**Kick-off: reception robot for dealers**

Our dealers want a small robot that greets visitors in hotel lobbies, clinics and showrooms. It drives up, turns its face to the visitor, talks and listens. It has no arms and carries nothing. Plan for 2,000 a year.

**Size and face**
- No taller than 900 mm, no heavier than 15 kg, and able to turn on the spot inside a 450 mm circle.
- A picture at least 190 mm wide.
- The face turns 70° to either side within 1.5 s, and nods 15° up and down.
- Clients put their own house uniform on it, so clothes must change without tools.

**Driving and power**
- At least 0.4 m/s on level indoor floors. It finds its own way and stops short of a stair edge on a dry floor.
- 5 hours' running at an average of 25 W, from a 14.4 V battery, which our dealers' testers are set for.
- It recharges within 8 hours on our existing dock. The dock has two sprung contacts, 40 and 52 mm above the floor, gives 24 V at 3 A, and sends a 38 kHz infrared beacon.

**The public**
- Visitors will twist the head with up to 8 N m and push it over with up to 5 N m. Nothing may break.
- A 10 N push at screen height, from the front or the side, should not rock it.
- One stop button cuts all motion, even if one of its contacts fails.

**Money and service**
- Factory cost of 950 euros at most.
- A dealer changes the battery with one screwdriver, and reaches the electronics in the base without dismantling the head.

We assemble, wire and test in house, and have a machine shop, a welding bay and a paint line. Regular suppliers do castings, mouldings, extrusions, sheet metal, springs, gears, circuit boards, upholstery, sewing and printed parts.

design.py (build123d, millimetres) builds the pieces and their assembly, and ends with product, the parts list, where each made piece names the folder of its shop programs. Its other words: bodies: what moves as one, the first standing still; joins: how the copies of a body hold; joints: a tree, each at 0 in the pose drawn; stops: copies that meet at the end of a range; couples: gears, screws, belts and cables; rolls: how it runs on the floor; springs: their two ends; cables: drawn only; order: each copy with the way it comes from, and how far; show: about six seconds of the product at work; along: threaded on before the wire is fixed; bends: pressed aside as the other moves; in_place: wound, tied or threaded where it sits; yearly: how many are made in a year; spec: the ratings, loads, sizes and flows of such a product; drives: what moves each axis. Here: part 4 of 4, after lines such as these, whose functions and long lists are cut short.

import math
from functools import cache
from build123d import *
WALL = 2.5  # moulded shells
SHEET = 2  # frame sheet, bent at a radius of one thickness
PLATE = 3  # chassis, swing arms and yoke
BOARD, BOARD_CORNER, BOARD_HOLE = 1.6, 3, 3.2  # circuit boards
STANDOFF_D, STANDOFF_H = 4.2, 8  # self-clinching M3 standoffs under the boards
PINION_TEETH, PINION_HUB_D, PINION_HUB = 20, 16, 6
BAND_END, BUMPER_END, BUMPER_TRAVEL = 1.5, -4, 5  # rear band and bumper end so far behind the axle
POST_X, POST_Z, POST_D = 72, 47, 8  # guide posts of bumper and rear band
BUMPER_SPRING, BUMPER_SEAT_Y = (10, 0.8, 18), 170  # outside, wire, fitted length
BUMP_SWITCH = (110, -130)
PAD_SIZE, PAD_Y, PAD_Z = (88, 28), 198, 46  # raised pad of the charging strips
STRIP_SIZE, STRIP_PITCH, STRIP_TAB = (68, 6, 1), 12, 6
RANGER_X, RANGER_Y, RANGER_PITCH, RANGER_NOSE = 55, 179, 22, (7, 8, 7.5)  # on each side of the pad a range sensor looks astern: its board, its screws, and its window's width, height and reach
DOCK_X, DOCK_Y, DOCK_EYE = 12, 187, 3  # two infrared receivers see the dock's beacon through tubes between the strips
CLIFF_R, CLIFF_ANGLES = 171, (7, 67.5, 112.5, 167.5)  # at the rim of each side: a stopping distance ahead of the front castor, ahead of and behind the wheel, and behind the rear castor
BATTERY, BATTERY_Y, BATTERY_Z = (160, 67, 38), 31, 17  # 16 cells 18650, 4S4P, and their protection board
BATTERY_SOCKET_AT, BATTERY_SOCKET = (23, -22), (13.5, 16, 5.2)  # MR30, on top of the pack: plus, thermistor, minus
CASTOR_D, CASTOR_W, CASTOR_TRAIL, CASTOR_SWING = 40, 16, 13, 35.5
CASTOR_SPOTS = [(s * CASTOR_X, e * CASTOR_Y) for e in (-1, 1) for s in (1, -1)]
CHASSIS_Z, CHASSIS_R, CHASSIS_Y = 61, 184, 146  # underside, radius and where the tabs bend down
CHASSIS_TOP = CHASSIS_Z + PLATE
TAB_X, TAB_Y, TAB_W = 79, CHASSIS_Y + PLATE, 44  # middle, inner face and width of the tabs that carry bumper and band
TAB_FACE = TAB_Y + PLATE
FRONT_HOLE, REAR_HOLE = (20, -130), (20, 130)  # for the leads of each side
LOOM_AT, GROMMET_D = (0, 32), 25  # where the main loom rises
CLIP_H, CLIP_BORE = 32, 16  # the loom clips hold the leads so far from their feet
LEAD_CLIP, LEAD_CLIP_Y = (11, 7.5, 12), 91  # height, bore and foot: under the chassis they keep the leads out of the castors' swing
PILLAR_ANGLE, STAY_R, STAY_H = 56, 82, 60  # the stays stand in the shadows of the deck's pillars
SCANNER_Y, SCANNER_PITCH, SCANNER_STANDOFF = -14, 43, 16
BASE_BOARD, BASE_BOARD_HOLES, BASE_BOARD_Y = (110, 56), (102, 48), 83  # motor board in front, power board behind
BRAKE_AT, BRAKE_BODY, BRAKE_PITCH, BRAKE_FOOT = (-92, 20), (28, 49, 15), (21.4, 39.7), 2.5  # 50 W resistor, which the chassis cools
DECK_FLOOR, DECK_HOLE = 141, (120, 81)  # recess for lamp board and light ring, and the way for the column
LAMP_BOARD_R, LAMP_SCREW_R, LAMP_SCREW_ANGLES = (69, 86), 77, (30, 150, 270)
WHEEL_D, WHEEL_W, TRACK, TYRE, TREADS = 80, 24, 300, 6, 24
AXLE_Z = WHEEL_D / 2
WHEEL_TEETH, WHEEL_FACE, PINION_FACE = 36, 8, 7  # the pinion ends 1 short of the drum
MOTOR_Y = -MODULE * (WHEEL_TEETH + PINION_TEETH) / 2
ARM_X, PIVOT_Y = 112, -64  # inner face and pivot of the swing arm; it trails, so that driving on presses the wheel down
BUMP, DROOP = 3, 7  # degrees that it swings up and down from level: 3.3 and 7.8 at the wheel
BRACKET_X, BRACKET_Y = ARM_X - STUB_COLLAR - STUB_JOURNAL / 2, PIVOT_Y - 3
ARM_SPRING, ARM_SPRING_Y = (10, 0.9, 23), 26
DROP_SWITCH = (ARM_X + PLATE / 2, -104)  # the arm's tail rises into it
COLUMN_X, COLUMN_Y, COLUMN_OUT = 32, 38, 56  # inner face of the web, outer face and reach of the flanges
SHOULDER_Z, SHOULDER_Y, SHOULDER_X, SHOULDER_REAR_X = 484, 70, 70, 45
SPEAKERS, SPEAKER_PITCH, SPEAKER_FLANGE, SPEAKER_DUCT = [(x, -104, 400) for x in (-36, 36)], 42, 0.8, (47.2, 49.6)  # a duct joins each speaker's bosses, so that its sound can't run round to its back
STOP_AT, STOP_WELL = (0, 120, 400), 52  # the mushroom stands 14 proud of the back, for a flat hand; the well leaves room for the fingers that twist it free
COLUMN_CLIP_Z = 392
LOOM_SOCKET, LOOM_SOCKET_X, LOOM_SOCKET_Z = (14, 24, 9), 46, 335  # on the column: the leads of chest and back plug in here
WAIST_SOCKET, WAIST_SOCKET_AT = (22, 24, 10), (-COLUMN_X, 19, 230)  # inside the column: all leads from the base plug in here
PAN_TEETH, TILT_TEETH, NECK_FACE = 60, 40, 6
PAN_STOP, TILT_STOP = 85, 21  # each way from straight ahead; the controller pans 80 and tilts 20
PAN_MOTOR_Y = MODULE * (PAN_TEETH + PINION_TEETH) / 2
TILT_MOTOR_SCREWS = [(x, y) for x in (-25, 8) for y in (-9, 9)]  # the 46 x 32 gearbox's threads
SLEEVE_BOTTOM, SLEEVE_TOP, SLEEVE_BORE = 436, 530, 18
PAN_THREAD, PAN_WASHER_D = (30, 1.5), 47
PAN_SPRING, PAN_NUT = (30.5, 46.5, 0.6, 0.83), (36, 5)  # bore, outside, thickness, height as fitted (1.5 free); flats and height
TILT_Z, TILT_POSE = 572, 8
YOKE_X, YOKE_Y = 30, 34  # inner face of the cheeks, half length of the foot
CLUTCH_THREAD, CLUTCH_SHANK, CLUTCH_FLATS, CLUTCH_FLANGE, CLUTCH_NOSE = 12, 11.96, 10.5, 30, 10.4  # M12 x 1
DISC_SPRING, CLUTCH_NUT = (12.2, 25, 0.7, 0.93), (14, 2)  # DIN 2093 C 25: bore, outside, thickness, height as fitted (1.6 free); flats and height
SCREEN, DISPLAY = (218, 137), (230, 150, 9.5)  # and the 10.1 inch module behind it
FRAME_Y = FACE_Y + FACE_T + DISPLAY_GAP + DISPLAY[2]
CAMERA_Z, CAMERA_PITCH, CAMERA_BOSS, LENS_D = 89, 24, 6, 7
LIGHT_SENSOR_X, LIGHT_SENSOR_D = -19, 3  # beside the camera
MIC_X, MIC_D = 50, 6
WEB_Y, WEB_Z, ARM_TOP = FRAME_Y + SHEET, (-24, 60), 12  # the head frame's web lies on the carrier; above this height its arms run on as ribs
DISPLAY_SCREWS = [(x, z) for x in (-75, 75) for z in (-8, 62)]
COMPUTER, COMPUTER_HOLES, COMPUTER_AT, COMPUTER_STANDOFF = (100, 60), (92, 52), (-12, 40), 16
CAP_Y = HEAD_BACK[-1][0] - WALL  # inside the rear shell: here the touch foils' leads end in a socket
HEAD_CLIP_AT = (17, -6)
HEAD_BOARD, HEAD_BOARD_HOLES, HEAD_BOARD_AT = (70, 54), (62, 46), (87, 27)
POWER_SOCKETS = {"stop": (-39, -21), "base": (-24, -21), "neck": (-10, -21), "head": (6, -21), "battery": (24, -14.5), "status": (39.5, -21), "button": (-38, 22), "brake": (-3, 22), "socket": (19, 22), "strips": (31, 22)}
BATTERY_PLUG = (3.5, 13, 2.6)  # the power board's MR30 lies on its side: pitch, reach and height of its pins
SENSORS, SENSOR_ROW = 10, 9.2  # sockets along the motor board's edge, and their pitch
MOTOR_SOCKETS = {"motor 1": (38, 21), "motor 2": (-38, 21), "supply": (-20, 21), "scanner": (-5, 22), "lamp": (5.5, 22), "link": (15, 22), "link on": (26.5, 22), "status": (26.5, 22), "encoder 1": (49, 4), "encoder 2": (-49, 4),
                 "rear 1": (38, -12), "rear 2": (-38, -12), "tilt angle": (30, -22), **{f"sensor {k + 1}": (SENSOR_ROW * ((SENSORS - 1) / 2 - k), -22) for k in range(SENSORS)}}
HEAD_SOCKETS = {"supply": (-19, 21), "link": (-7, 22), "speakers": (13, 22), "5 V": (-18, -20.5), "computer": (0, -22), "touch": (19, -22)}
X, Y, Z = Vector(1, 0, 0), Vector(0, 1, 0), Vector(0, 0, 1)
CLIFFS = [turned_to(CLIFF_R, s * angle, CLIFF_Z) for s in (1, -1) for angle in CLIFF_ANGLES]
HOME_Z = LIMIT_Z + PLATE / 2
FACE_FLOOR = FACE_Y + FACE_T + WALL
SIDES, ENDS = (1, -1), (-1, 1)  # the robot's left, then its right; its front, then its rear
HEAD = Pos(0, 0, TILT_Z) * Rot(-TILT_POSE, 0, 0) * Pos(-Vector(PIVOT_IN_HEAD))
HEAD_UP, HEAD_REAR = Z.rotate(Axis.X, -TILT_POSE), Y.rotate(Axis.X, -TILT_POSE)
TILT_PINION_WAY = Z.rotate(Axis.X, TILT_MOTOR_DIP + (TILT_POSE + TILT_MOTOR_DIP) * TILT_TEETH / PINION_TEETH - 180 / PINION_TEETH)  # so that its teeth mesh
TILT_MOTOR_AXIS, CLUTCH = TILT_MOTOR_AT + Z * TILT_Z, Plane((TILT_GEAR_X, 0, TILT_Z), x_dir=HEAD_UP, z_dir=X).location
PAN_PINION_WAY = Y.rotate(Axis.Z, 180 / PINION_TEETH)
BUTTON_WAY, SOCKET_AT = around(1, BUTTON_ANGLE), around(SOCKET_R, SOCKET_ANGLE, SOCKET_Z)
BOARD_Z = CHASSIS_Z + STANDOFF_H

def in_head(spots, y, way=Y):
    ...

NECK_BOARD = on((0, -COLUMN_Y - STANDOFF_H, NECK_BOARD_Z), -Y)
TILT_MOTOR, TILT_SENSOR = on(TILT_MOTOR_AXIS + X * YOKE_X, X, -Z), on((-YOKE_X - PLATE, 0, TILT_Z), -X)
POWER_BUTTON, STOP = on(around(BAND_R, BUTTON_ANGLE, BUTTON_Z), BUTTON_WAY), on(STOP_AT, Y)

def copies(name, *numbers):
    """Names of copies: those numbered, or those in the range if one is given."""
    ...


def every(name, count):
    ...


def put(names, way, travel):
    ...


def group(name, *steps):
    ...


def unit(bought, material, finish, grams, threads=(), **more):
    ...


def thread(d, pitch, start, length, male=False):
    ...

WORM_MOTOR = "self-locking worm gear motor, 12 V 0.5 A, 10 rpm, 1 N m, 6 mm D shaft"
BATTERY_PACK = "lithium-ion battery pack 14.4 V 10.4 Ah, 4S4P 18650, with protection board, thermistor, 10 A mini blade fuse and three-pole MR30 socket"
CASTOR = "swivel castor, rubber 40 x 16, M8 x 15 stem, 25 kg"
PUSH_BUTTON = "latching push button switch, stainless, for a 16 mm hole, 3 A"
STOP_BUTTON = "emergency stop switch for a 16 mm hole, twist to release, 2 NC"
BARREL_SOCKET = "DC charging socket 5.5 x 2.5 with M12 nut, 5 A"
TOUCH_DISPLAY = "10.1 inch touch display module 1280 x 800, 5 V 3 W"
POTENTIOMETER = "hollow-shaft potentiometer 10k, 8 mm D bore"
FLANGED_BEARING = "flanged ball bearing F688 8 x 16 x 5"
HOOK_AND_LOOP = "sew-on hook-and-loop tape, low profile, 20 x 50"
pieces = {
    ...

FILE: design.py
    "Tilt motor": unit(WORM_MOTOR, "zinc alloy", "zinc alloy", 147, [thread(3, 0.5, (x, y, 0), -5) for x, y in TILT_MOTOR_SCREWS]),
    "Tilt motor shaft": unit(WORM_MOTOR, "steel", "steel", 8.6),
    "Tilt sensor": unit(POTENTIOMETER, "PBT-GF30", "black plastic", 6),
    "Tilt sensor rotor": unit(POTENTIOMETER, "acetal (POM)", "white plastic", 1),
    "Tilt bearing inner": unit(FLANGED_BEARING, "bearing steel 100Cr6", "steel", 1.5),
    "Tilt bearing outer": unit(FLANGED_BEARING, "bearing steel 100Cr6", "steel", 3),
    "Disc spring": unit("clutch disc spring 25 x 12.2 x 0.7, series C, 1.6 free, 600 N as fitted at 0.93", "spring steel 51CrV4", "blackened steel", 2.05),
    "Clutch nut": unit("thin panel nut M12x1, hexagon 14, 2 thick, brass", "brass", "nickel", 1.1, [thread(CLUTCH_THREAD, 1, (0, 0, 0), CLUTCH_NUT[1])]),
    "Pan spring": unit("clutch disc spring 46.5 x 30.5 x 0.6, series K, 1.5 free, 153 N as fitted at 0.83", "spring steel 51CrV4", "blackened steel", 4.6),
    "Pan nut": unit("thin panel nut M30x1.5, hexagon 36, 5 thick, brass", "brass", "nickel", 17.6, [thread(*PAN_THREAD, (0, 0, 0), PAN_NUT[1])]),
    "Castor stem": unit(CASTOR, "zinc steel", "zinc steel", 22, [thread(8, 1.25, (0, 0, 0), 15, True)]),
    "Castor hood": unit(CASTOR, "zinc steel", "zinc steel", 36),
    "Castor wheels": unit(CASTOR, "PP with a rubber tyre", "dark grey plastic", 22),
    "Pivot bush": unit("flanged plain bush 8 x 10 x 5.5, flange 15, plastic", "filled PA6", "dark grey plastic", 0.4),
    "Axle shim": unit("shim ring 8 x 10.5 x 0.5", "stainless steel 304", "stainless steel", 0.1),
    "Bumper washer": unit("large or penny washer ISO7093 M3.5, 11 x 0.8, zinc steel", "zinc steel", "zinc steel", 0.5),
    "Sleeve circlip": unit("shaft circlip DIN 471 25 x 1.2", "spring steel", "blackened steel", 1.9, flexible=True),
    "Stay": unit("brass hexagon pillar 7 x 60, tapped M4 at both ends", "brass", "brass", 20, [thread(4, 0.7, (0, 0, 0), 10), thread(4, 0.7, (0, 0, STAY_H), -10)]),
    "Stop pin": unit("hardened dowel pin 5 m6 x 30, steel, ISO 8734", "bearing steel 100Cr6", "steel", 4.6),
    "Loom clip": unit("self-adhesive twist-lock cable standoff, bore 16, 32 high", "PA6", "white plastic", 1.5),
    "Lead clip": unit("self-adhesive twist-lock cable standoff, bore 7.5, 11 high", "PA6", "white plastic", 0.5),
    "Loom socket": unit("four-way latching wire-to-wire socket, 2.5 mm pitch, 3 A, in a self-adhesive holder", "PA6", "black plastic", 2),
    "Waist socket": unit("twelve-way latching wire-to-wire socket, 3 mm pitch, 5 A, in a self-adhesive holder", "PA6", "black plastic", 5),
    "Grommet": unit("open rubber grommet, hole 25, bore 19, sheet 3", "rubber", "black rubber", 2),
    "Waist grommet": unit("open rubber grommet, hole 25, bore 19, sheet 2", "rubber", "black rubber", 2),
    "Optical switch": unit("slotted optical switch, 5 mm slot, 5 V, with lead and plug", "PBT-GF30", "black plastic", 3),
    "Cliff sensor": unit("reflective infrared cliff sensor 5 V", "PC", "black plastic", 3),
    "Range sensor": unit("time-of-flight range sensor module 5 V, 60 degree field, 2 m, I2C with address jumper", "FR4", "black plastic", 1.5),
    "Dock receiver": unit("infrared receiver 38 kHz, 5 V, with lead and plug", "epoxy", "black plastic", 0.3),
    "Brake resistor": unit("wire-wound power resistor 4.7 ohm, 50 W, in aluminium housing", "aluminium", "gold aluminium", 32),
    "Battery": unit(BATTERY_PACK, "lithium cells in PVC sleeve", "blue plastic", 790),
    "Fuse": unit(BATTERY_PACK, "PA6", "red plastic", 0.6),
    "Laser scanner": unit("360 degree laser scanner 5 V 1.2 W, 12 m", "PC", "black plastic", 110),
    "Power button": unit(PUSH_BUTTON, "stainless steel 304", "stainless steel", 13.7, [thread(16, 1, (0, 0, 0), -15, True)]),
    "Power button cap": unit(PUSH_BUTTON, "stainless steel 304", "stainless steel", 2.3),
    "Power button nut": unit(PUSH_BUTTON, "brass", "nickel", 2.4, [thread(16, 1, (0, 0, 0), 3)]),
    "Charging socket": unit(BARREL_SOCKET, "PA6-GF30", "black plastic", 2.6, [thread(12, 1, (0, 0, 0), -14, True)]),
    "Charging socket nut": unit(BARREL_SOCKET, "brass", "nickel", 2.1, [thread(12, 1, (0, 0, 0), 4.3)]),
    "Stop button": unit(STOP_BUTTON, "PA6", "black plastic", 5, [thread(16, 1, (0, 0, -0.5), -9, True)]),
    "Stop button head": unit(STOP_BUTTON, "PA6", "red plastic", 6),
    "Stop button nut": unit(STOP_BUTTON, "PA6", "grey plastic", 1.5, [thread(16, 1, (0, 0, 0), 4)]),
    "Stop button contacts": unit(STOP_BUTTON, "PA6", "grey plastic", 5),
    "Speaker": unit("loudspeaker with 52 mm square frame, 4 ohm, 5 W", "zinc steel", "black paint", 106),
    "Display": unit(TOUCH_DISPLAY, "zinc steel", "zinc steel", 260, [thread(3, 0.5, (x, z, -DISPLAY[2]), 5) for x, z in DISPLAY_SCREWS]),
    "Display glass": unit(TOUCH_DISPLAY, "glass", "#6fa2c2 plastic", 110),
    "Computer": unit("Android single-board computer 5 V 8 W, with heat sink", "FR4", "dark green plastic", 85),
    "Camera": unit("USB camera module 5 V, 5 megapixel", "FR4", "black plastic", 4),
    "Microphone": unit("electret microphone, 6 mm, with lead and plug", "aluminium", "aluminium", 0.3),
    "Light sensor": unit("ambient light sensor, 3 mm phototransistor, with lead and plug", "PC", "dark grey plastic", 0.2),
    "Antenna": unit("self-adhesive flex antenna 2.4 GHz", "PET", "black plastic", 0.5, flexible=True),
    "Crown foil": unit("self-adhesive copper foil touch electrode 60 x 15", "copper", "copper", 0.8, flexible=True),
    "Cheek foil": unit("self-adhesive copper foil touch electrode 20 x 15", "copper", "copper", 0.3, flexible=True),
    "Waistcoat button": unit("four-hole button 18 mm", "PS", "#202226 plastic", 0.7),
    "Hook tape": unit(HOOK_AND_LOOP, "fabric", "black fabric", 0.3),
    "Loop tape": unit(HOOK_AND_LOOP, "fabric", "black fabric", 0.3),
}


def module_bodies(n, side):
    """What moves with the swing arm, the wheel and the motor shaft of the left (1) or right (2) module."""
    stubs, bearings = (n, n + 2), (2 * n - 1, 2 * n)
    on_stubs = [name for piece in ("Stub axle", "Axle washer", "Axle screw", "Axle shim", "Axle clip") for name in copies(piece, *stubs)]
    return {
        f"{side} arm": copies("Swing arm", n) + copies("Wheel motor", n) + copies("Wheel motor screw", range(4 * n - 3, 4 * n + 1)) + copies("Wheel bearing inner", *bearings) + on_stubs
        + copies("Gear cover", n) + copies("Cover screw", 2 * n - 1, 2 * n),
        f"{side} wheel": copies("Wheel hub", n) + copies("Tyre", n) + copies("Wheel bearing outer", *bearings),
        f"{side} motor shaft": copies("Wheel motor shaft", n) + copies("Wheel pinion", n) + copies("Set screw", n),
    }


def module_steps(n, side):
    """A wheel module is built on the bench."""
    out, first, second = SIDES[n - 1] * X, 2 * n - 1, 2 * n
    bearing = lambda k: copies("Wheel bearing outer", k) + copies("Wheel bearing inner", k)
    stub = lambda k, way: [put(f"Stub axle-{k}", way, 10), put(f"Axle washer-{k}", -way, 10), put(f"Axle screw-{k}", -way, 20)]
    retain = lambda k, way: [put(f"Axle shim-{k}", way, 10), put(f"Axle clip-{k}", Y, 15)]
    return [
        group(f"{side} wheel", copies("Wheel hub", n), put(f"Tyre-{n}", out, 30), put(bearing(first), -out, 10), put(bearing(second), out, 10)),
        group(f"{side} bracket", copies("Pivot bracket", n), put(f"Pivot bush-{first}", -X, 10), put(f"Pivot bush-{second}", X, 10)),
        group(f"{side} module", copies("Swing arm", n), *stub(n, out), put([f"Wheel motor-{n}", f"Wheel motor shaft-{n}"], -out, 30), put(copies("Wheel motor screw", range(4 * n - 3, 4 * n + 1)), out, 15),
              put(f"Wheel pinion-{n}", out, 20), put(f"Set screw-{n}", -Y, 10), put(f"Gear cover-{n}", out, 55), put(copies("Cover screw", first, second), out, 25),
              *stub(n + 2, -out), put(f"@{side} bracket", -out, 50), *retain(n + 2, -out), put(f"@{side} wheel", out, 50), *retain(n, out)),
    ]


def hinge(name, on_body, moves, at, axis, **more):
    return {"name": name, "type": "hinge", "on": on_body, "moves": moves, "at": list(at), "axis": list(axis), **more}


def slide(name, moves, at, axis, travel):
    return {"name": name, "type": "slide", "on": "base", "moves": moves, "at": list(at), "axis": list(axis), "range": [0, travel]}


def joined(how, base, names):
    return [[name, base, how] for name in names]


MODULES = ((1, "left", 1), (2, "right", -1))
CASTOR_NAMES = [(n, f"{'front' if y < 0 else 'rear'} {'left' if x > 0 else 'right'}", x, y) for n, (x, y) in enumerate(CASTOR_SPOTS, 1)]
LOCKED = [("Axle screw", "Stub axle", 4, 1), ("Wheel motor screw", "Wheel motor", 8, 4), ("Set screw", "Wheel pinion", 2, 1), ("Pan motor screw", "Pan motor", 4, 4), ("Yoke screw", "Neck sleeve", 4, 4),
          ("Tilt motor screw", "Tilt motor", 4, 4), ("Tilt gear screw", "Clutch hub", 3, 3), ("Clutch nut", "Clutch hub", 1, 1), ("Pivot screw", "Pivot shaft", 2, 2),
          ("Pan nut", "Neck sleeve", 1, 1), ("Cover screw", "Swing arm", 4, 2)]  # screw, its thread's piece, how many in all and in each
bearings = lambda name, *numbers: copies(f"{name} outer", *numbers) + copies(f"{name} inner", *numbers)


# ================================================================ cables
def lead(d, colour, *corners):
    """A lead that runs straight from corner to corner and rounds each of them. A name says which body holds the corners after it."""
    body, points = "base", []
    for corner in corners:
        if isinstance(corner, str):
            body = corner
        else:
            points.append((body, Vector(corner)))
    runs = [b - a for (_, a), (_, b) in zip(points, points[1:])]
    ways = [run.normalized() for run in runs]
    wanted = [0] + [3.4 * d * math.tan(math.radians(a.get_angle(b)) / 2) for a, b in zip(ways, ways[1:])] + [0]
    share = [min(1, (run.length - 0.5) / max(a + b, 0.1)) for run, a, b in zip(runs, wanted, wanted[1:])]
    through = [(*points[0], ways[0])]
    for k, (body, at) in enumerate(points[1:-1], 1):
        back = max(wanted[k] * min(share[k - 1], share[k]), 0.2)
        through += [(body, at - ways[k - 1] * back, ways[k - 1]), (body, at + ways[k] * back, ways[k])]
    through.append((*points[-1], ways[-1]))
    return {"d": d, "finish": f"{colour} plastic", "through": [[body, [round(v, 2) for v in at], [round(v, 3) for v in way]] for body, at, way in through]}


def cores(colours, *corners):
    """Single cores that run side by side."""
    aside = lambda k: Vector(1.2, 0.5, 0.5) * (k - (len(colours) - 1) / 2)
    return [lead(1.3, colour, *[c if isinstance(c, str) else Vector(c) + aside(k) for c in corners]) for k, colour in enumerate(colours)]


def plugged(board, sockets):
    """For a board: the last two corners of a lead that comes straight down into a socket from a height."""
    return lambda name, height: [(board * Pos(*sockets[name], BOARD + z)).position for z in (height, 6)]


def headed(*points):
    return [(HEAD * Pos(*point)).position for point in points]


def in_loom(angle, z, at=LOOM_AT, radius=5.6):
    """A lead's place in a grommet or in the neck sleeve."""
    return Vector(at[0], at[1], z) + Vector(radius, 0).rotate(Axis.Z, angle)


def up_loom(angle, low, high):
    return [in_loom(angle, low), in_loom(angle, high)]


def up_neck(angle):
    """From the column's clip up through the sleeve: this free length takes up the pan's twist."""
    return [in_loom(angle, COLUMN_CLIP_Z - 14, (0, 0)), "neck", in_loom(angle, SLEEVE_TOP + 16, (0, 0))]


def into_head(x, angle):
    """A slack bow between pivot shaft and tilt pin takes up the nod; it ends in the head's clip."""
    _, y, z = Vector(0, WEB_Y + SHEET + CLIP_H, HEAD_CLIP_AT[1]) + Vector(0, 4.5).rotate(Axis.X, angle)
    return [(x, 14, TILT_Z - 6), "head", *headed((x, 36, -70), (x - 4, 46, -36), (x - 4, y, z), (HEAD_CLIP_AT[0] + 6, y, z))]


def battery_core(k, d, colour):
    """To one of the three poles. Its slack lies on the pack, which comes out of the hatch far enough to be unplugged."""
    (pitch, reach, high), (board_x, board_y) = BATTERY_PLUG, POWER_SOCKETS["battery"]
    x, y, z = BATTERY_SOCKET_AT[0] + pitch * k, BATTERY_Y + BATTERY_SOCKET_AT[1] + BATTERY_SOCKET[1] / 2, BATTERY_Z + BATTERY[2] + 2
    lane, turn, mouth = -3 * k, y + 40 + 3 * k, Vector(board_x + pitch * k, BASE_BOARD_Y + board_y - reach, BOARD_Z + BOARD + high)
    return lead(d, colour, (x, y, z), (x, turn, z), (lane, turn, z), (lane, LOOM_AT[1] - 3 * k, z), (lane, LOOM_AT[1] - 3 * k, mouth.Z + 1), mouth - Y * (15 + 3 * k), mouth, mouth + Y * (reach - 4))


def loom_socket(e, end, off):
    """The last two corners of a lead that enters the column's front (-1) or rear (1) socket from below (-1) or above (1)."""
    return [Vector(-e * LOOM_SOCKET_X, e * (COLUMN_Y + LOOM_SOCKET[2] / 2 + 0.5), LOOM_SOCKET_Z + end * (LOOM_SOCKET[1] / 2 + more)) for more in (off, 0 if end < 0 else -8)]


def waist_socket(k, end):
    """The last two corners of one of four leads that enter the waist socket from below (-1) or above (1)."""
    at = Vector(WAIST_SOCKET_AT) + (WAIST_SOCKET[2] / 2 + 0.5, 4.4 * (k - 1.5), 0)
    return [at + Z * end * (WAIST_SOCKET[1] / 2 + more) for more in (22, 0 if end > 0 else -8)]


power, drive = plugged(Pos(0, BASE_BOARD_Y, BOARD_Z), POWER_SOCKETS), plugged(Pos(0, -BASE_BOARD_Y, BOARD_Z), MOTOR_SOCKETS)
neck, head = plugged(NECK_BOARD, MOTOR_SOCKETS), plugged(in_head([HEAD_BOARD_AT], FRAME_Y + STANDOFF_H)[0], HEAD_SOCKETS)
COMPUTER_TOP, CAP_LEAD = FRAME_Y + COMPUTER_STANDOFF + 6, CAP_Y - LOOM_SOCKET[2] / 2 - 0.5


def side_leads(n, side, s):
    """Motor, encoder and sensor leads of one side of the base. They pass over or round the castors' swing."""
    mirrored = lambda *points: [Vector(s * x, y, z) for x, y, z in points]
    sensor = lambda k, height: drive(f"sensor {k if s > 0 else SENSORS + 1 - k}", height)
    rear = lambda along, height: [at + X * along for at in drive(f"rear {n}", height)]
    rise = lambda angle, low, high, at=FRONT_HOLE: mirrored(*[in_loom(angle, z, at) for z in (low, high)])
    forward = lambda angle, low, x, z: [*rise(angle, low, z, REAR_HOLE), *mirrored((x, REAR_HOLE[1] - 8, z), (x, -64, z))]  # between boards and stays
    motor = lambda z, lane: [f"{side} arm", *mirrored((11.5, MOTOR_Y - 21, z), (11.5, lane, z)), "base", *mirrored((17, lane - 30, z))]
    cliff = lambda k, reach: [(CLIFFS[len(CLIFF_ANGLES) * (n - 1) + k] * Pos(0, y, BOARD + 2.5)).position for y in (5, reach)]
    switch = lambda at, reach: mirrored(*[(at[0] - 4.5, at[1] + y, 50) for y in (3.25, reach)])
    return [
        lead(3.5, "red", *motor(AXLE_Z + 4, -62), *rise(120, 44, 97), *drive(f"motor {n}", 26.4)),
        lead(2.4, "grey", *motor(AXLE_Z - 4, -60), *rise(180, 36, 94), *drive(f"encoder {n}", 23.4)),
        lead(2.4, "grey", *switch(DROP_SWITCH, 15), *mirrored((46, -89, 50)), *rise(60, 50, 87), *sensor(1, 16.4)),
        lead(2.4, "grey", *switch(BUMP_SWITCH, 14), *mirrored((96, -111, 50), (88, -93, 50), (52, -93, 50)), *rise(0, 47, 90), *sensor(2, 19.4)),
        lead(2.4, "grey", *cliff(0, 20), *rise(300, 31, 87), *sensor(3, 16.4)),
        lead(2.4, "grey", *cliff(1, 18), *mirrored((124, -76, 24), (26, -76, 27)), *rise(240, 29, 90), *sensor(4, 19.4)),
        lead(2.4, "grey", *cliff(2, 18), *mirrored((120, 76, 28.6), (26, 76, 28.6)), *forward(300, 29, 58.5, 75), *mirrored((58.5, -80, 88)), *rear(-3, 17.4)),
        lead(2.4, "grey", *cliff(3, 20), *forward(0, 31, 61.3, 75), *mirrored((61.3, -84, 99)), *sensor(5, 28.4)),
        lead(2.4, "grey", *mirrored((RANGER_X, RANGER_Y - 5, PAD_Z), (RANGER_X, 162, PAD_Z)), *forward(60, PAD_Z, 61.3, 78), *mirrored((61.3, -80, 91)), *rear(3, 20.4)),
        lead(1.6, "grey", *mirrored((DOCK_X, DOCK_Y - 3, PAD_Z), (DOCK_X, 160, PAD_Z)), *forward(240, PAD_Z, 58.5, 78), *mirrored((58.5, -78, 93)), *rear(0, 22.4)),
    ]


# Supply rails
#   battery   14.4 V pack (12 to 16.8 V) with its own 10 A fuse, behind the hatch; the power board's charger fills it at 2 A from 24 V, 3 A on the strips or the socket, reads its thermistor, and stops
#   system    the battery, or while it charges the dock's 24 V, through diodes; 3 A, switched by a MOSFET that the power button turns on; feeds the head board, and the logic of motor board and neck board, which measure it
#   motor     battery voltage, 8.6 A peak, through a second such MOSFET, then the 16 A relay K1 and a MOSFET, each held on by one contact of the stop button: either cuts all four drives, and the computer stays on.
#             K1's back contact brakes the wheels on the 50 W resistor, black leads; their grip lets a hand put 35 W into it at 1 m/s. K1 stays out when the button is freed, until the restart is confirmed on the screen
#             and the motor board pulses ARM; its coil returns through the resistor, so that it can't hold without the brake
#   5 V head  5 A, step-down converter on the head board: computer, display, camera and amplifier take 3.8 A; 3.3 V from it for the touch sensors
#   5 V, 3.3 V on motor board and neck board, 1 A and 0.1 A: controller, encoders, sensors, scanner and lamps
#   ground    joins the frame at one point: a plated screw hole of the power board, on its clinched standoff
# Drives and inputs
#   wheel motors (2.3 A, limited to 3.5 A): the two DRV8874 of the motor board, red leads; their encoders: its encoder sockets, grey leads
#   wheel-drop switches, bumper switches and six cliff sensors: its sensor sockets 1 to 10; scanner and lamp board: its sockets of those names
#   range sensors, dock receivers and the cliff sensors behind the wheels: its two rear sockets; the robot reverses at 0.1 m/s at most, and steers onto the dock by its beacon
#   relay on, charger present, charging, and ARM: the status lead between power board and motor board, white
#   pan and tilt motors (0.6 and 0.5 A, limited to 0.85 and 0.7 A, and 0.19 A to lower the head): the two DRV8876 of the neck board; pan encoder: encoder socket 1; home switch: sensor socket 1
#   tilt potentiometer: the neck board's only XH socket, which gives it the 3.3 V that the controller measures against
#   stop button: the power board's stop socket, yellow lead; speakers: the head board; each by way of a socket on the column, with a loop that lets its shell be held off
#   the four leads that go up the column part at the waist socket; the touch foils reach the head board by way of a socket in the rear shell, with a loop that lets it be held 250 mm off
#   the serial bus and the scanner have ZH plugs, which fit none of the PH sockets of sensors, lamps and encoders
#   one serial bus joins the motor board, the neck board, the head board and the computer; display, camera, light sensor, microphones and antenna into the computer
cables = [
    # base
    *[battery_core(*core) for core in ((1, 2.4, "red"), (0, 1.3, "white"), (-1, 2.4, "black"))],
    lead(4, "red", *power("base", 21)[::-1], (-34, 30, 92), (-34, -36, 93), *drive("supply", 22)),
    lead(3, "white", *power("status", 19)[::-1], (44, 30, 90), (44, -38, 90), *drive("status", 19)),
    *[cable for module in MODULES for cable in side_leads(*module)],
    lead(2.4, "black", *[(POWER_BUTTON * Pos(0, 0, -z)).position for z in (33, 50)], (-88, LEAD_CLIP_Y, 50), (-46, LEAD_CLIP_Y, 50), *[in_loom(0, z, (-REAR_HOLE[0], REAR_HOLE[1])) for z in (50, 88)], *power("button", 17.4)),

    lead(3, "red", SOCKET_AT - Z * 18.5, (SOCKET_AT.X, SOCKET_AT.Y, 67.5), (-50, 148, 67.5), (-120, 90, 70), (-100, 76, 80), (-40, 142, 92), (19, 142, 92), *power("socket", 21.4)),  # its loop lets the deck be lifted to unplug it
    *[lead(2, colour, (29, PAD_Y - WALL - 1, PAD_Z + s * STRIP_PITCH / 2), (29, 170, PAD_Z + s * STRIP_PITCH / 2), *[in_loom(150 - 30 * s, z, REAR_HOLE) for z in (PAD_Z + 3 * s, 88 - 2 * s)], *power("strips", 17.4 - 2 * s))
      for s, colour in ((1, "red"), (-1, "black"))],
    *[lead(2, "black", *[Vector(*BRAKE_AT, CHASSIS_TOP + BRAKE_BODY[2] / 2) + (x, y, 0) for x, y in by], (-66, 96 + 3 * e, 90), *[at + X * 2.5 * e for at in power("brake", 21 + 2 * e)])
      for e, by in ((1, [(0, BRAKE_BODY[1] / 2 + 10), (0, 50)]), (-1, [(0, -BRAKE_BODY[1] / 2 - 10), (0, -44), (-18, -44), (-18, 46)]))],
    lead(2.4, "grey", (0, SCANNER_Y + 29, 83), (0, SCANNER_Y + 38, 83), (33, 24, 83), (33, -46, 87), *drive("scanner", 17)),
    # up the column
    *cores(("red", "green", "yellow"), *drive("lamp", 21)[::-1], (33, -44, 92), (33, 14, 92), *up_loom(-18, 92, 156), (0, 54, 156), (0, 62, DECK_FLOOR + 4.6), (0, LAMP_BOARD_R[0] + 1.5, DECK_FLOOR + 4.6)),
    lead(3, "grey", *drive("link", 26)[::-1], (38, -44, 97), (38, 6, 99), *up_loom(270, 99, 165), *waist_socket(0, -1)),
    lead(3.5, "red", *power("neck", 26)[::-1], *up_loom(126, 101, 165), *waist_socket(1, -1)),
    lead(3.5, "red", *power("head", 26)[::-1], *up_loom(54, 97, 165), *waist_socket(2, -1)),
    lead(3, "yellow", *power("stop", 26)[::-1], *up_loom(198, 97, 165), *waist_socket(3, -1)),
    lead(3, "grey", *waist_socket(0, 1)[::-1], (17, 0, 316), (17, -72, 316), *neck("link", 24)),
    lead(3.5, "red", *waist_socket(1, 1)[::-1], (-20, 0, 316), (-20, -73, 316), *neck("supply", 25)),
    lead(3, "yellow", *waist_socket(3, 1)[::-1], (-22, 52, 280), *loom_socket(1, -1, 22)),
    lead(3, "yellow", *loom_socket(1, 1, 30)[::-1], (-62, 56, 440), (-24, 56, 452), (-22, 58, 352), (0, 58, 352), (0, 58, STOP_AT[2] - 6.65), (0, STOP_AT[1] - 34, STOP_AT[2] - 6.65)),
    lead(3.5, "red", *waist_socket(2, 1)[::-1], (0, 20, 330), *up_neck(90), *into_head(0, 90), *head("supply", 24)),
    # neck
    lead(3, "red", *neck("motor 1", 22)[::-1], (38, -70, 308), (24, -52, 322), (24, 0, 322), (6, PAN_MOTOR_Y + 18, 380), (6, PAN_MOTOR_Y + 18, SHOULDER_Z - 66.8)),
    lead(2.4, "grey", *neck("encoder 1", 18)[::-1], (49, -66, 314), (27, -52, 328), (27, 0, 328), (2, PAN_MOTOR_Y + 18, 386), (2, PAN_MOTOR_Y + 18, SHOULDER_Z - 66.8)),
    lead(2.4, "grey", *neck("sensor 1", 17)[::-1], (44, -68, 300), (22, -52, 334), (19.6, 0, 380), (19.6, 0, HOME_Z - 6.5)),
    lead(3, "grey", *neck("link on", 27)[::-1], (27, -75, 325), (10, -30, 345), *up_neck(30), *into_head(5, 160), *head("link", 21)),
    lead(2.4, "red", *neck("motor 2", 22)[::-1], (-38, -70, 310), (-10, -44, 340), *up_neck(330), (17.5, 12, TILT_Z - 10), (17.5, 12, TILT_Z + 20), (17.5, -6, TILT_Z + 42), (17.5, -6, TILT_Z + 60), TILT_MOTOR_AXIS + (17.5, 8.25, 68)),
    lead(2.4, "grey", *neck("tilt angle", 30)[::-1], (10, -80, 322), (0, -40, 350), *up_neck(270), (-14, -12, TILT_Z - 10), (-14, -12, TILT_Z + 28), (-YOKE_X - PLATE - 5, 0, TILT_Z + 28), (-YOKE_X - PLATE - 5, 0, TILT_Z + 16)),
    lead(3, "white", *loom_socket(-1, -1, 14)[::-1], (46, -62, 296), (14, -62, 306), (-4, -44, 330), *up_neck(180), *into_head(-6, 300), *head("speakers", 18)),
    *[core for x, y, z in SPEAKERS for core in cores(("white", "black"), (x, y + 14, z - 22.6), (x, y + 14, z - 62), (x / 3, -66, z - 62), (x / 3, -56, z + 30), (LOOM_SOCKET_X + x / 12, -50, z + 30), *[at + X * x / 12 for at in loom_socket(-1, 1, 30)])],
    # head
    lead(3, "red", "head", *head("5 V", 27)[::-1], *headed((33, -9.4, 48), (33, COMPUTER_TOP, 48))),
    lead(3, "grey", "head", *head("computer", 32)[::-1], *headed((33, -4.4, 34), (33, COMPUTER_TOP, 34))),
    lead(3.5, "black", "head", *headed((-92, FRAME_Y + 4, 27), (-92, -10, 27), (-57, -10, 40), (-57, COMPUTER_TOP, 40))),
    lead(2.4, "black", "head", *headed((0, FACE_FLOOR + CAMERA_BOSS + 4, CAMERA_Z - 5), (0, -14, CAMERA_Z - 5), (0, -14, 67), (0, COMPUTER_TOP, 67))),
    *[lead(1.6, "white", "head", *headed((s * MIC_X, FACE_FLOOR + 2.7, CAMERA_Z), (s * MIC_X, -10, CAMERA_Z), (-24 + 2 * s, -10, 67), (-24 + 2 * s, COMPUTER_TOP, 67))) for s in SIDES],
    lead(1.6, "grey", "head", *headed((LIGHT_SENSOR_X, FACE_FLOOR + 1, CAMERA_Z), (LIGHT_SENSOR_X, -16, CAMERA_Z), (-42, -16, 67), (-42, COMPUTER_TOP, 67))),
    lead(1.2, "black", "head", *headed((-60, FACE_FLOOR + 0.3, -85), (-60, -36, -85), (-60, -14, -10), (-42, -14, 14), (-42, COMPUTER_TOP + 2, 14))),
    lead(2.4, "blue", "head", *head("touch", 24)[::-1], *headed((100, 30, 70), (-20, 30, 70), (-20, 56, 70), (70, 56, 45), (44, CAP_LEAD, 0), (LOOM_SOCKET[1] / 2 - 8, CAP_LEAD, 0))),
    *[lead(1.2, "blue", "head", *headed((x, 14, z), (0.88 * x, 14, 0.88 * z), *by, (-32, CAP_LEAD, pin), (-LOOM_SOCKET[1] / 2, CAP_LEAD, pin)))
      for x, z, by, pin in ((0, 135.6, [(-36, 66, 70)], 2.5), (161.6, 0, [(100, 66, -24), (-32, 80, -24)], -2.5), (-161.6, 0, [(-110, 66, 0)], 0))],
]

product = {
    "name": "Screen-faced reception robot",
    "yearly": 2000,
    "pieces": pieces,
    "bodies": {
        "base": ["Chassis-1"],
        **module_bodies(1, "left"),
        **module_bodies(2, "right"),
        **{f"{corner} castor": copies("Castor hood", n) for n, corner, x, y in CASTOR_NAMES},
        **{f"{corner} castor wheels": copies("Castor wheels", n) for n, corner, x, y in CASTOR_NAMES},
        "bumper": ["Bumper-1"] + every("Bumper washer", 2) + every("Bumper screw", 2),
        "power button": ["Power button cap-1"],
        "stop button": ["Stop button head-1"],
        "pan motor shaft": ["Pan motor shaft-1", "Neck pinion-1", "Set screw-3"],
        "neck": ["Neck sleeve-1", "Bearing spacer-1", "Bearing spacer-2", "Pan gear-1", "Pan nut-1", "Limit plate-1", "Sleeve circlip-1", "Neck cowl-1", "Yoke-1", "Tilt pin-1", "Tilt motor-1", "Tilt sensor-1"] + every("Pan bearing inner", 2) + every("Cowl screw", 4)
        + every("Yoke screw", 4) + every("Tilt bearing outer", 2) + every("Tilt motor screw", 4) + every("Tilt sensor screw", 2) + every("Pan washer", 2) + every("Pan spring", 2),
        "tilt motor shaft": ["Tilt motor shaft-1", "Neck pinion-2", "Set screw-4"],
        "head": ["Head frame-1", "Pivot shaft-1", "Tilt sensor rotor-1", "Head rim-1", "Head shell-1", "Face panel-1", "Display-1", "Display glass-1", "Computer-1", "Head board-1", "Camera-1", "Antenna-1", "Crown foil-1", "Loom clip-2"]
        + every("Tilt bearing inner", 2) + every("Pivot screw", 2) + every("Tilt gear screw", 3) + every("Frame screw", 4) + every("Head screw", 4) + every("Display screw", 4) + every("Head standoff", 4)
        + ["Display carrier-1", "Loom socket-3"] + every("Frame stud", 4) + every("Frame nut", 4) + every("Computer standoff", 4)
        + every("Head board screw", 8) + every("Camera screw", 2) + every("Microphone", 2) + every("Cheek foil", 2) + every("Friction washer", 2) + ["Clutch hub-1", "Tilt gear-1", "Disc spring-1", "Clutch nut-1", "Light sensor-1"],
    },
    "joins": [
        # Nuts, studs and standoffs are clinched: the sheet flows into a groove round their shanks
        *joined("press", "Chassis-1", every("Base standoff", 8) + every("Scanner standoff", 4) + every("Chassis nut", 8) + every("Peg nut", 2) + every("Resistor nut", 2) + every("Bracket dowel", 4)),
        *joined("press", "Waist plate-1", every("Deck nut", 4) + every("Column nut", 4)),
        *joined("press", "Shoulder plate-1", every("Shoulder nut", 2)),
        *joined("snap", "Chassis-1", every("Grommet", 5)),
        *joined("snap", "Waist plate-1", ["Waist grommet-1"]),
        *joined("press", "Battery-1", ["Fuse-1"]),  # its blades sit in the holder's spring contacts
        *joined("glue", "Chassis-1", every("Foam pad", 2) + every("Insulating sheet", 2) + every("Lead clip", 3)),
        *joined("glue", "Cross plate-1", ["Insulating sheet-3"]),
        *joined("stake", "Rear band-1", every("Charging strip", 2)),  # their legs are folded over
        *joined("glue", "Rear band-1", every("Dock receiver", 2)),
        *joined("glue", "Column-1", ["Loom socket-1"]),
        *joined("glue", "Column-2", ["Loom clip-1", "Loom socket-2", "Waist socket-1"]),
        *joined("glue", "Head frame-1", ["Loom clip-2"]),
        *joined("glue", "Deck-1", ["Scanner window-1"]),
        *[join for n in (1, 2) for join in joined("press", f"Wheel hub-{n}", copies("Wheel bearing outer", 2 * n - 1, 2 * n)) + joined("glue", f"Wheel hub-{n}", [f"Tyre-{n}"])],
        *[join for n in (1, 2) for join in joined("press", f"Pivot bracket-{n}", copies("Pivot bush", 2 * n - 1, 2 * n))],
        *joined("press", "Column-1", copies("Column nut", 7, 8) + copies("Flange nut", 1, 3, 5)),
        *joined("press", "Column-2", copies("Column nut", 5, 6) + copies("Flange nut", 2, 4, 6)),
        *joined("press", "Cross plate-1", every("Neck standoff", 4)),
        *joined("press", "Bearing housing-1", every("Pan bearing outer", 2) + ["Stop pin-1"]),
        *joined("snap", "Neck sleeve-1", ["Sleeve circlip-1"]),
        *joined("press", "Yoke-1", every("Tilt bearing outer", 2) + ["Tilt pin-1"]),
        *joined("press", "Display carrier-1", every("Head standoff", 4) + every("Computer standoff", 4) + every("Frame stud", 4)),
        *joined("glue", "Head rim-1", ["Face panel-1", "Antenna-1", "Light sensor-1"] + every("Microphone", 2)),
        *joined("glue", "Head shell-1", ["Crown foil-1", "Loom socket-3"] + every("Cheek foil", 2)),
        *joined("sew", "Waistcoat front-1", ["Waistcoat right front-1", "Waistcoat left back-1", "Waistcoat hem-1", "Shirt front-1", "Shirt sleeve-1"] + every("Waistcoat button", 4)),
        *joined("sew", "Waistcoat right back-1", ["Waistcoat right front-1", "Shirt sleeve-2", "Back strap-1"]),
        *joined("sew", "Back strap-1", ["Loop tape-1"]),  # it is pulled off the hook tape to undress the robot
        *joined("sew", "Waistcoat left back-1", ["Hook tape-1"]),
        *joined("sew", "Shirt front-1", ["Tie-1", "Left revers-1", "Right revers-1"] + every("Shirt collar", 2)),
        *joined("sew", "Left lapel-1", ["Left revers-1", "Tie-1"]),
        *joined("sew", "Right lapel-1", ["Right revers-1", "Left lapel-1"]),
        # The screws of the drives have a locking patch on their threads, which a driver undoes
        *[[f"{screw}-{n}", f"{held}-{(n + each - 1) // each}", "glue"] for screw, held, count, each in LOCKED for n in range(1, count + 1)],
        *joined("glue", "Neck pinion-1", ["Set screw-3"]),
        *joined("glue", "Neck pinion-2", ["Set screw-4"]),
    ],
    "joints": [
        *[hinge(f"{side} swing", "base", f"{side} arm", (s * BRACKET_X, PIVOT_Y, AXLE_Z), -X, range=[-BUMP, DROOP], lifted=True) for n, side, s in MODULES],
        *[hinge(f"{side} wheel", f"{side} arm", f"{side} wheel", (s * TRACK / 2, 0, AXLE_Z), X) for n, side, s in MODULES],
        *[hinge(f"{side} motor", f"{side} arm", f"{side} motor shaft", (s * ARM_X, MOTOR_Y, AXLE_Z), X) for n, side, s in MODULES],
        *[hinge(f"{corner} castor", "base", f"{corner} castor", (x, y, CHASSIS_Z), Z) for n, corner, x, y in CASTOR_NAMES],
        *[hinge(f"{corner} castor wheels", f"{corner} castor", f"{corner} castor wheels", (x, y + CASTOR_TRAIL, CASTOR_D / 2), X) for n, corner, x, y in CASTOR_NAMES],
        slide("bumper", "bumper", (0, -TAB_Y, POST_Z), Y, BUMPER_TRAVEL),
        slide("power button", "power button", POWER_BUTTON.position, -BUTTON_WAY, 2.5),
        slide("stop button", "stop button", STOP_AT, -Y, 4),
        hinge("pan", "base", "neck", (0, 0, SHOULDER_Z), Z, range=[-PAN_STOP, PAN_STOP]),
        hinge("pan motor", "base", "pan motor shaft", (0, PAN_MOTOR_Y, SHOULDER_Z), Z),
        hinge("tilt", "neck", "head", (0, 0, TILT_Z), X, range=[TILT_POSE - TILT_STOP, TILT_POSE + TILT_STOP]),
        hinge("tilt motor", "neck", "tilt motor shaft", TILT_MOTOR.position, X),
    ],
    "stops": [
        *[{"joint": f"{side} swing", "at": at, "between": [f"Swing arm-{n}", "Chassis-1"]} for n, side, s in MODULES for at in (-BUMP, DROOP)],
        {"joint": "bumper", "at": 0, "between": ["Bumper washer-1", "Chassis-1"]},
        {"joint": "bumper", "at": BUMPER_TRAVEL, "between": ["Bumper-1", "Chassis-1"]},
        *[{"joint": "pan", "at": s * PAN_STOP, "between": ["Limit plate-1", "Stop pin-1"]} for s in SIDES],
        *[{"joint": "tilt", "at": TILT_POSE + s * TILT_STOP, "between": ["Head frame-1", "Tilt pin-1"]} for s in SIDES],
    ],
    "couples": [
        *[{"follows": f"{side} motor", "drive": f"{side} wheel", "ratio": -WHEEL_TEETH / PINION_TEETH, "between": [f"Wheel pinion-{n}", f"Wheel hub-{n}"]} for n, side, s in MODULES],
        {"follows": "pan motor", "drive": "pan", "ratio": -PAN_TEETH / PINION_TEETH, "between": ["Neck pinion-1", "Pan gear-1"]},
        {"follows": "tilt motor", "drive": "tilt", "ratio": -TILT_TEETH / PINION_TEETH, "between": ["Neck pinion-2", "Tilt gear-1"]},
    ],
    "bends": [[collar, shell] for collar in every("Shirt collar", 2) for shell in ("Head rim-1", "Head shell-1")],  # at the end of a nod
    "springs": [
        *[{"copy": f"Arm spring-{n}", "from": ["base", [s * (ARM_X + PLATE / 2), ARM_SPRING_Y, CHASSIS_Z]], "to": [f"{side} arm", [s * (ARM_X + PLATE / 2), ARM_SPRING_Y, CHASSIS_Z - ARM_SPRING[2]]]} for n, side, s in MODULES],
        *[{"copy": f"Bumper spring-{n}", "from": ["base", [s * POST_X, -TAB_FACE, POST_Z]], "to": ["bumper", [s * POST_X, -BUMPER_SEAT_Y, POST_Z]]} for n, side, s in MODULES],
    ],
    # Each rating is the gear motor's, times its spur stage, less a tenth; the drivers limit the current to the peak.
    "drives": [
        *[{"joint": f"{side} wheel", "by": [f"Wheel motor-{n}", f"Wheel motor shaft-{n}"], "rated": 1.45, "peak": 2.2, "speed": 660} for n, side, s in MODULES],
        {"joint": "pan", "by": ["Pan motor-1", "Pan motor shaft-1"], "rated": 1.9, "peak": 1.9, "speed": 70},  # the clutch sets its peak
        {"joint": "tilt", "by": ["Tilt motor-1", "Tilt motor shaft-1"], "rated": 1.8, "peak": 2, "speed": 30, "brake": True},  # the clutch sets its peak; no brake: the worm locks itself
    ],
    "rolls": {"along": [0, -1, 0], "wheels": [[f"{side} wheel", f"Tyre-{n}"] for n, side, s in MODULES] + [[f"{corner} castor wheels", f"Castor wheels-{n}"] for n, corner, x, y in CASTOR_NAMES]},
    "cables": cables,
    "order": [
        # base
        {"put": ["Chassis-1"]},
        put(every("Base standoff", 8) + every("Scanner standoff", 4) + every("Resistor nut", 2), -Z, 25),
        put(every("Chassis nut", 8) + every("Peg nut", 2) + every("Bracket dowel", 4) + every("Grommet", 5), Z, 10),
        put(every("Spring peg", 2) + every("Optical switch", 4) + every("Foam pad", 2) + every("Lead clip", 3), -Z, 20),
        put(every("Switch screw", 8) + every("Stay", 4), Z, 15),
        put(every("Switch nut", 8) + every("Stay screw", 4), -Z, 15),
        group("bumper", ["Bumper-1"], put(every("Bumper spring", 2), Y, 25)),
        put("@bumper", -Y, 200),
        put(every("Bumper washer", 2), Y, 10),
        put(every("Bumper screw", 2), Y, 20),
        group("rear band", ["Rear band-1"], put(every("Charging strip", 2), Y, 15), put(["Power button-1", "Power button cap-1"], BUTTON_WAY, 40), put("Power button nut-1", -BUTTON_WAY, 35),
              put(every("Range sensor", 2) + every("Dock receiver", 2), -Y, 15), put(every("Range sensor screw", 4), -Y, 12)),
        put("@rear band", Y, 200),
        put(every("Band screw", 2), -Y, 20),
        *[put([f"Castor stem-{n}", f"Castor hood-{n}", f"Castor wheels-{n}"], -Z, 70) for n, corner, x, y in CASTOR_NAMES],
        put(every("Castor nut", 4), Z, 20),
        put(every("Arm spring", 2), -Z, 30),
        *[step for n, side, s in MODULES for step in module_steps(n, side) + [put(f"@{side} module", -Z, 80)]],
        put(every("Bracket screw", 4), -Z, 45),
        put(every("Insulating sheet", 2), Z, 25),
        put(["Motor board-1", "Power board-1", "Laser scanner-1", "Brake resistor-1"], Z, 60),
        put(every("Base board screw", 8) + every("Scanner screw", 4) + every("Resistor screw", 2), Z, 15),
        group("tub", ["Tub-1"], put(every("Cliff sensor", len(CLIFFS)), Z, 20), put(every("Cliff sensor screw", 2 * len(CLIFFS)), Z, 15)),
        put("@tub", -Z, 70),
        put(every("Tub screw", 4), -Z, 55),
        # deck
        group("waist plate", ["Waist plate-1"], put(every("Deck nut", 4) + every("Column nut", 4), -Z, 6), put("Waist grommet-1", Z, 10)),
        put("@waist plate", Z, 20),
        put(copies("Stay screw", range(5, 9)), Z, 15),
        group("deck", ["Deck-1"], put("Scanner window-1", -Z, 45), put("Charging socket-1", Z, 35), put("Charging socket nut-1", -Z, 25), put("Lamp board-1", Z, 15), put(every("Lamp board screw", 3), Z, 15)),
        put("@deck", Z, 90),
        put(every("Deck screw", 4), Z, 25),
        put("Light ring-1", Z, 20),
        # neck
        group("sleeve", ["Neck sleeve-1"], *[put(name, -Z, 75) for name in ("Pan washer-1", "Pan gear-1", "Pan washer-2", "Pan spring-1", "Pan spring-2", "Pan nut-1")]),
        group("shoulder plate", ["Shoulder plate-1"], put(every("Shoulder nut", 2), -Y, 6)),
        group("pan drive", ["Bearing housing-1"], put("Stop pin-1", -Z, 15), put(bearings("Pan bearing", 1), -Z, 25), put("Bearing spacer-1", Z, 30), put(bearings("Pan bearing", 2), Z, 12), put("@shoulder plate", Z, 40),
              put(every("Housing screw", 4), Z, 15), put(["Pan motor-1", "Pan motor shaft-1"], -Z, 60), put(every("Pan motor screw", 4), Z, 10), put("Neck pinion-1", Z, 20), put("Set screw-3", PAN_PINION_WAY, 10),
              put("@sleeve", Z, 75), put("Bearing spacer-2", -Z, 25), put("Limit plate-1", -Z, 10), put("Sleeve circlip-1", -Z, 10)),
        group("clutch", ["Clutch hub-1"], *[put(name, -X, 12) for name in ("Friction washer-1", "Tilt gear-1", "Friction washer-2", "Disc spring-1", "Clutch nut-1")]),
        group("yoke", ["Yoke-1"], put("Pivot shaft-1", X, 90), *[put(bearings("Tilt bearing", n), s * X, 25) for n, side, s in MODULES], put(["Tilt sensor-1", "Tilt sensor rotor-1"], -X, 16),
              put(every("Tilt sensor screw", 2), -X, 10), {"put": ["Tilt motor-1", "Tilt motor shaft-1"], "path": [[-16, 0, 0], [0, 0, 60]]}, put(every("Tilt motor screw", 4), X, 12),
              put("Neck pinion-2", X, 14), put("Set screw-4", TILT_PINION_WAY, 10), put("@clutch", X, 14), put("Neck cowl-1", -Z, 90), put(every("Cowl screw", 4), Z, 70), put("Tilt pin-1", -X, 90)),
        # head
        group("frame", ["Display carrier-1"], put(every("Head standoff", 4) + every("Computer standoff", 4) + every("Frame stud", 4), -HEAD_REAR, 20), put("Head frame-1", HEAD_REAR, 20), put(every("Frame nut", 4), HEAD_REAR, 15),
              put(["Display-1", "Display glass-1"], -HEAD_REAR, 15), put(every("Display screw", 4), HEAD_REAR, 12),
              put("Loom clip-2", HEAD_REAR, 15), put(["Computer-1", "Head board-1"], HEAD_REAR, 15), put(every("Head board screw", 8), HEAD_REAR, 12)),
        group("face", ["Head rim-1"], put("Face panel-1", -HEAD_REAR, 10), put(every("Microphone", 2) + ["Camera-1", "Light sensor-1", "Antenna-1"], HEAD_REAR, 20), put(every("Camera screw", 2), HEAD_REAR, 12),
              put("@frame", HEAD_REAR, 70), put(every("Frame screw", 4), HEAD_REAR, 15)),
        group("head shell", ["Head shell-1"], put("Crown foil-1", -HEAD_UP, 10), put("Cheek foil-1", -X, 10), put("Cheek foil-2", X, 10), put("Loom socket-3", -HEAD_REAR, 15)),
        # Column, neck and head are built on the bench, and come off again as one: four screws and one plug free the deck, and with it both boards and the scanner.
        *[group(f"{side} column", [f"Column-{n}"], put(copies("Column nut", 9 - 2 * n, 10 - 2 * n), -Z, 6), put(copies("Flange nut", n, n + 2), Y, 6), put(copies("Flange nut", n + 4), -Y, 6)) for n, side, s in MODULES],
        group("cross plate", ["Cross plate-1"], put(every("Neck standoff", 4), Y, 12), put("Insulating sheet-3", -Y, 10), put("Neck board-1", -Y, 10), put(every("Neck board screw", 4), -Y, 12)),
        group("upper body", ["@cross plate"], put("@right column", Y, 20), put(["Loom clip-1", "Waist socket-1"], X, 20), put("@left column", Y, 20), put(every("Cross plate screw", 4) + ["Loom socket-1"], -Y, 15), put("Loom socket-2", Y, 15),
              put("@pan drive", Z, 80), put(copies("Column screw", range(5, 9)), Z, 15),
              put("Optical switch-5", -Y, 60), put(copies("Switch screw", 9, 10), X, 15), {"put": copies("Switch nut", 9, 10), "path": [[-9, 0, 0], [0, -60, 0]]},
              put("Neck collar-1", Z, 55), *[{"put": copies("Collar screw", n, n + 2), "path": [[0, 0, -40], [0, e * 60, 0]]} for n, e in enumerate(ENDS, 1)],
              put("@yoke", Z, 30), put(every("Yoke screw", 4), Z, 70),
              put("@face", -HEAD_REAR, 120), put(["Pivot screw-1"] + every("Tilt gear screw", 3), X, 15), put("Pivot screw-2", -X, 15),
              put("@head shell", HEAD_REAR, 120), put(every("Head screw", 4), HEAD_REAR, 125)),
        put("@upper body", Z, 50),
        *[{"put": copies("Column screw", 2 * n - 1, 2 * n), "path": [[0, 0, 45], [e * 60, 0, 0]]} for n, e in enumerate(ENDS, 1)],
        # torso shells and battery
        group("chest", ["Chest shell-1"], put(every("Speaker", 2), Y, 30), put(every("Speaker screw", 8), Y, 15)),
        put("@chest", -Y, 100),
        put(every("Chest screw", 4), Y, 20),
        group("back", ["Back shell-1"], put(["Stop button-1", "Stop button head-1"], Y, 40), put("Stop button nut-1", -Y, 12), put("Stop button contacts-1", -Y, 10)),
        put("@back", Y, 100),
        put(every("Back screw", 4) + every("Waist screw", 2), Y, 60),
        put(["Battery-1", "Fuse-1"], -Z, 60),
        put("Hatch-1", -Z, 20),
        put(every("Hatch screw", 4), -Z, 15),
        # clothes: they are sewn whole on the bench, then opened at the strap and wrapped round the torso
        group("clothes", ["Waistcoat right front-1"], put("Waistcoat left back-1", X, 20), put("Waistcoat right back-1", -X, 20), put("Waistcoat front-1", X - Y, 20), put("Waistcoat hem-1", -Z, 10),
              put("Shirt front-1", -Y, 20), put(["Tie-1", "Left revers-1", "Right revers-1"], -Y, 20), put("Left lapel-1", -Y, 20), put("Right lapel-1", -Y, 20),
              put(["Hook tape-1", "Loop tape-1"], Y, 20), put("Back strap-1", Y, 20), *[put([f"Shirt sleeve-{n}", f"Shirt collar-{n}"], s * X, 100) for n, side, s in MODULES]),
        {"put": ["@clothes"], "in_place": "opened"},
        put(every("Waistcoat button", 4), -Y, 20),  # they are sewn on beforehand, with the rest
    ],
    "show": [
        {"light": True, "seconds": 0.5},
        {"move": {"roll": 400, "pan": -50}, "seconds": 2},
        {"move": {"pan": 50, "tilt": -10}, "seconds": 1.6},
        {"move": {"pan": 0, "tilt": 14}, "seconds": 1.2},
        {"move": {"tilt": 0}, "seconds": 0.7},
    ],
    "spec": {"size": [396, 397, 805], "grams": 12000, "volts": 14.4, "watts": 25, "run_hours": 5,
             # A hand twists the head with up to 8 N m, and pushes it over with up to 5: the clutches slip at 1.9 and 2, and the stop pin and the tilt pin take the rest.
             "loads": [{"joint": "pan", "newton_metres": 8}, {"joint": "tilt", "newton_metres": 5}]},
}
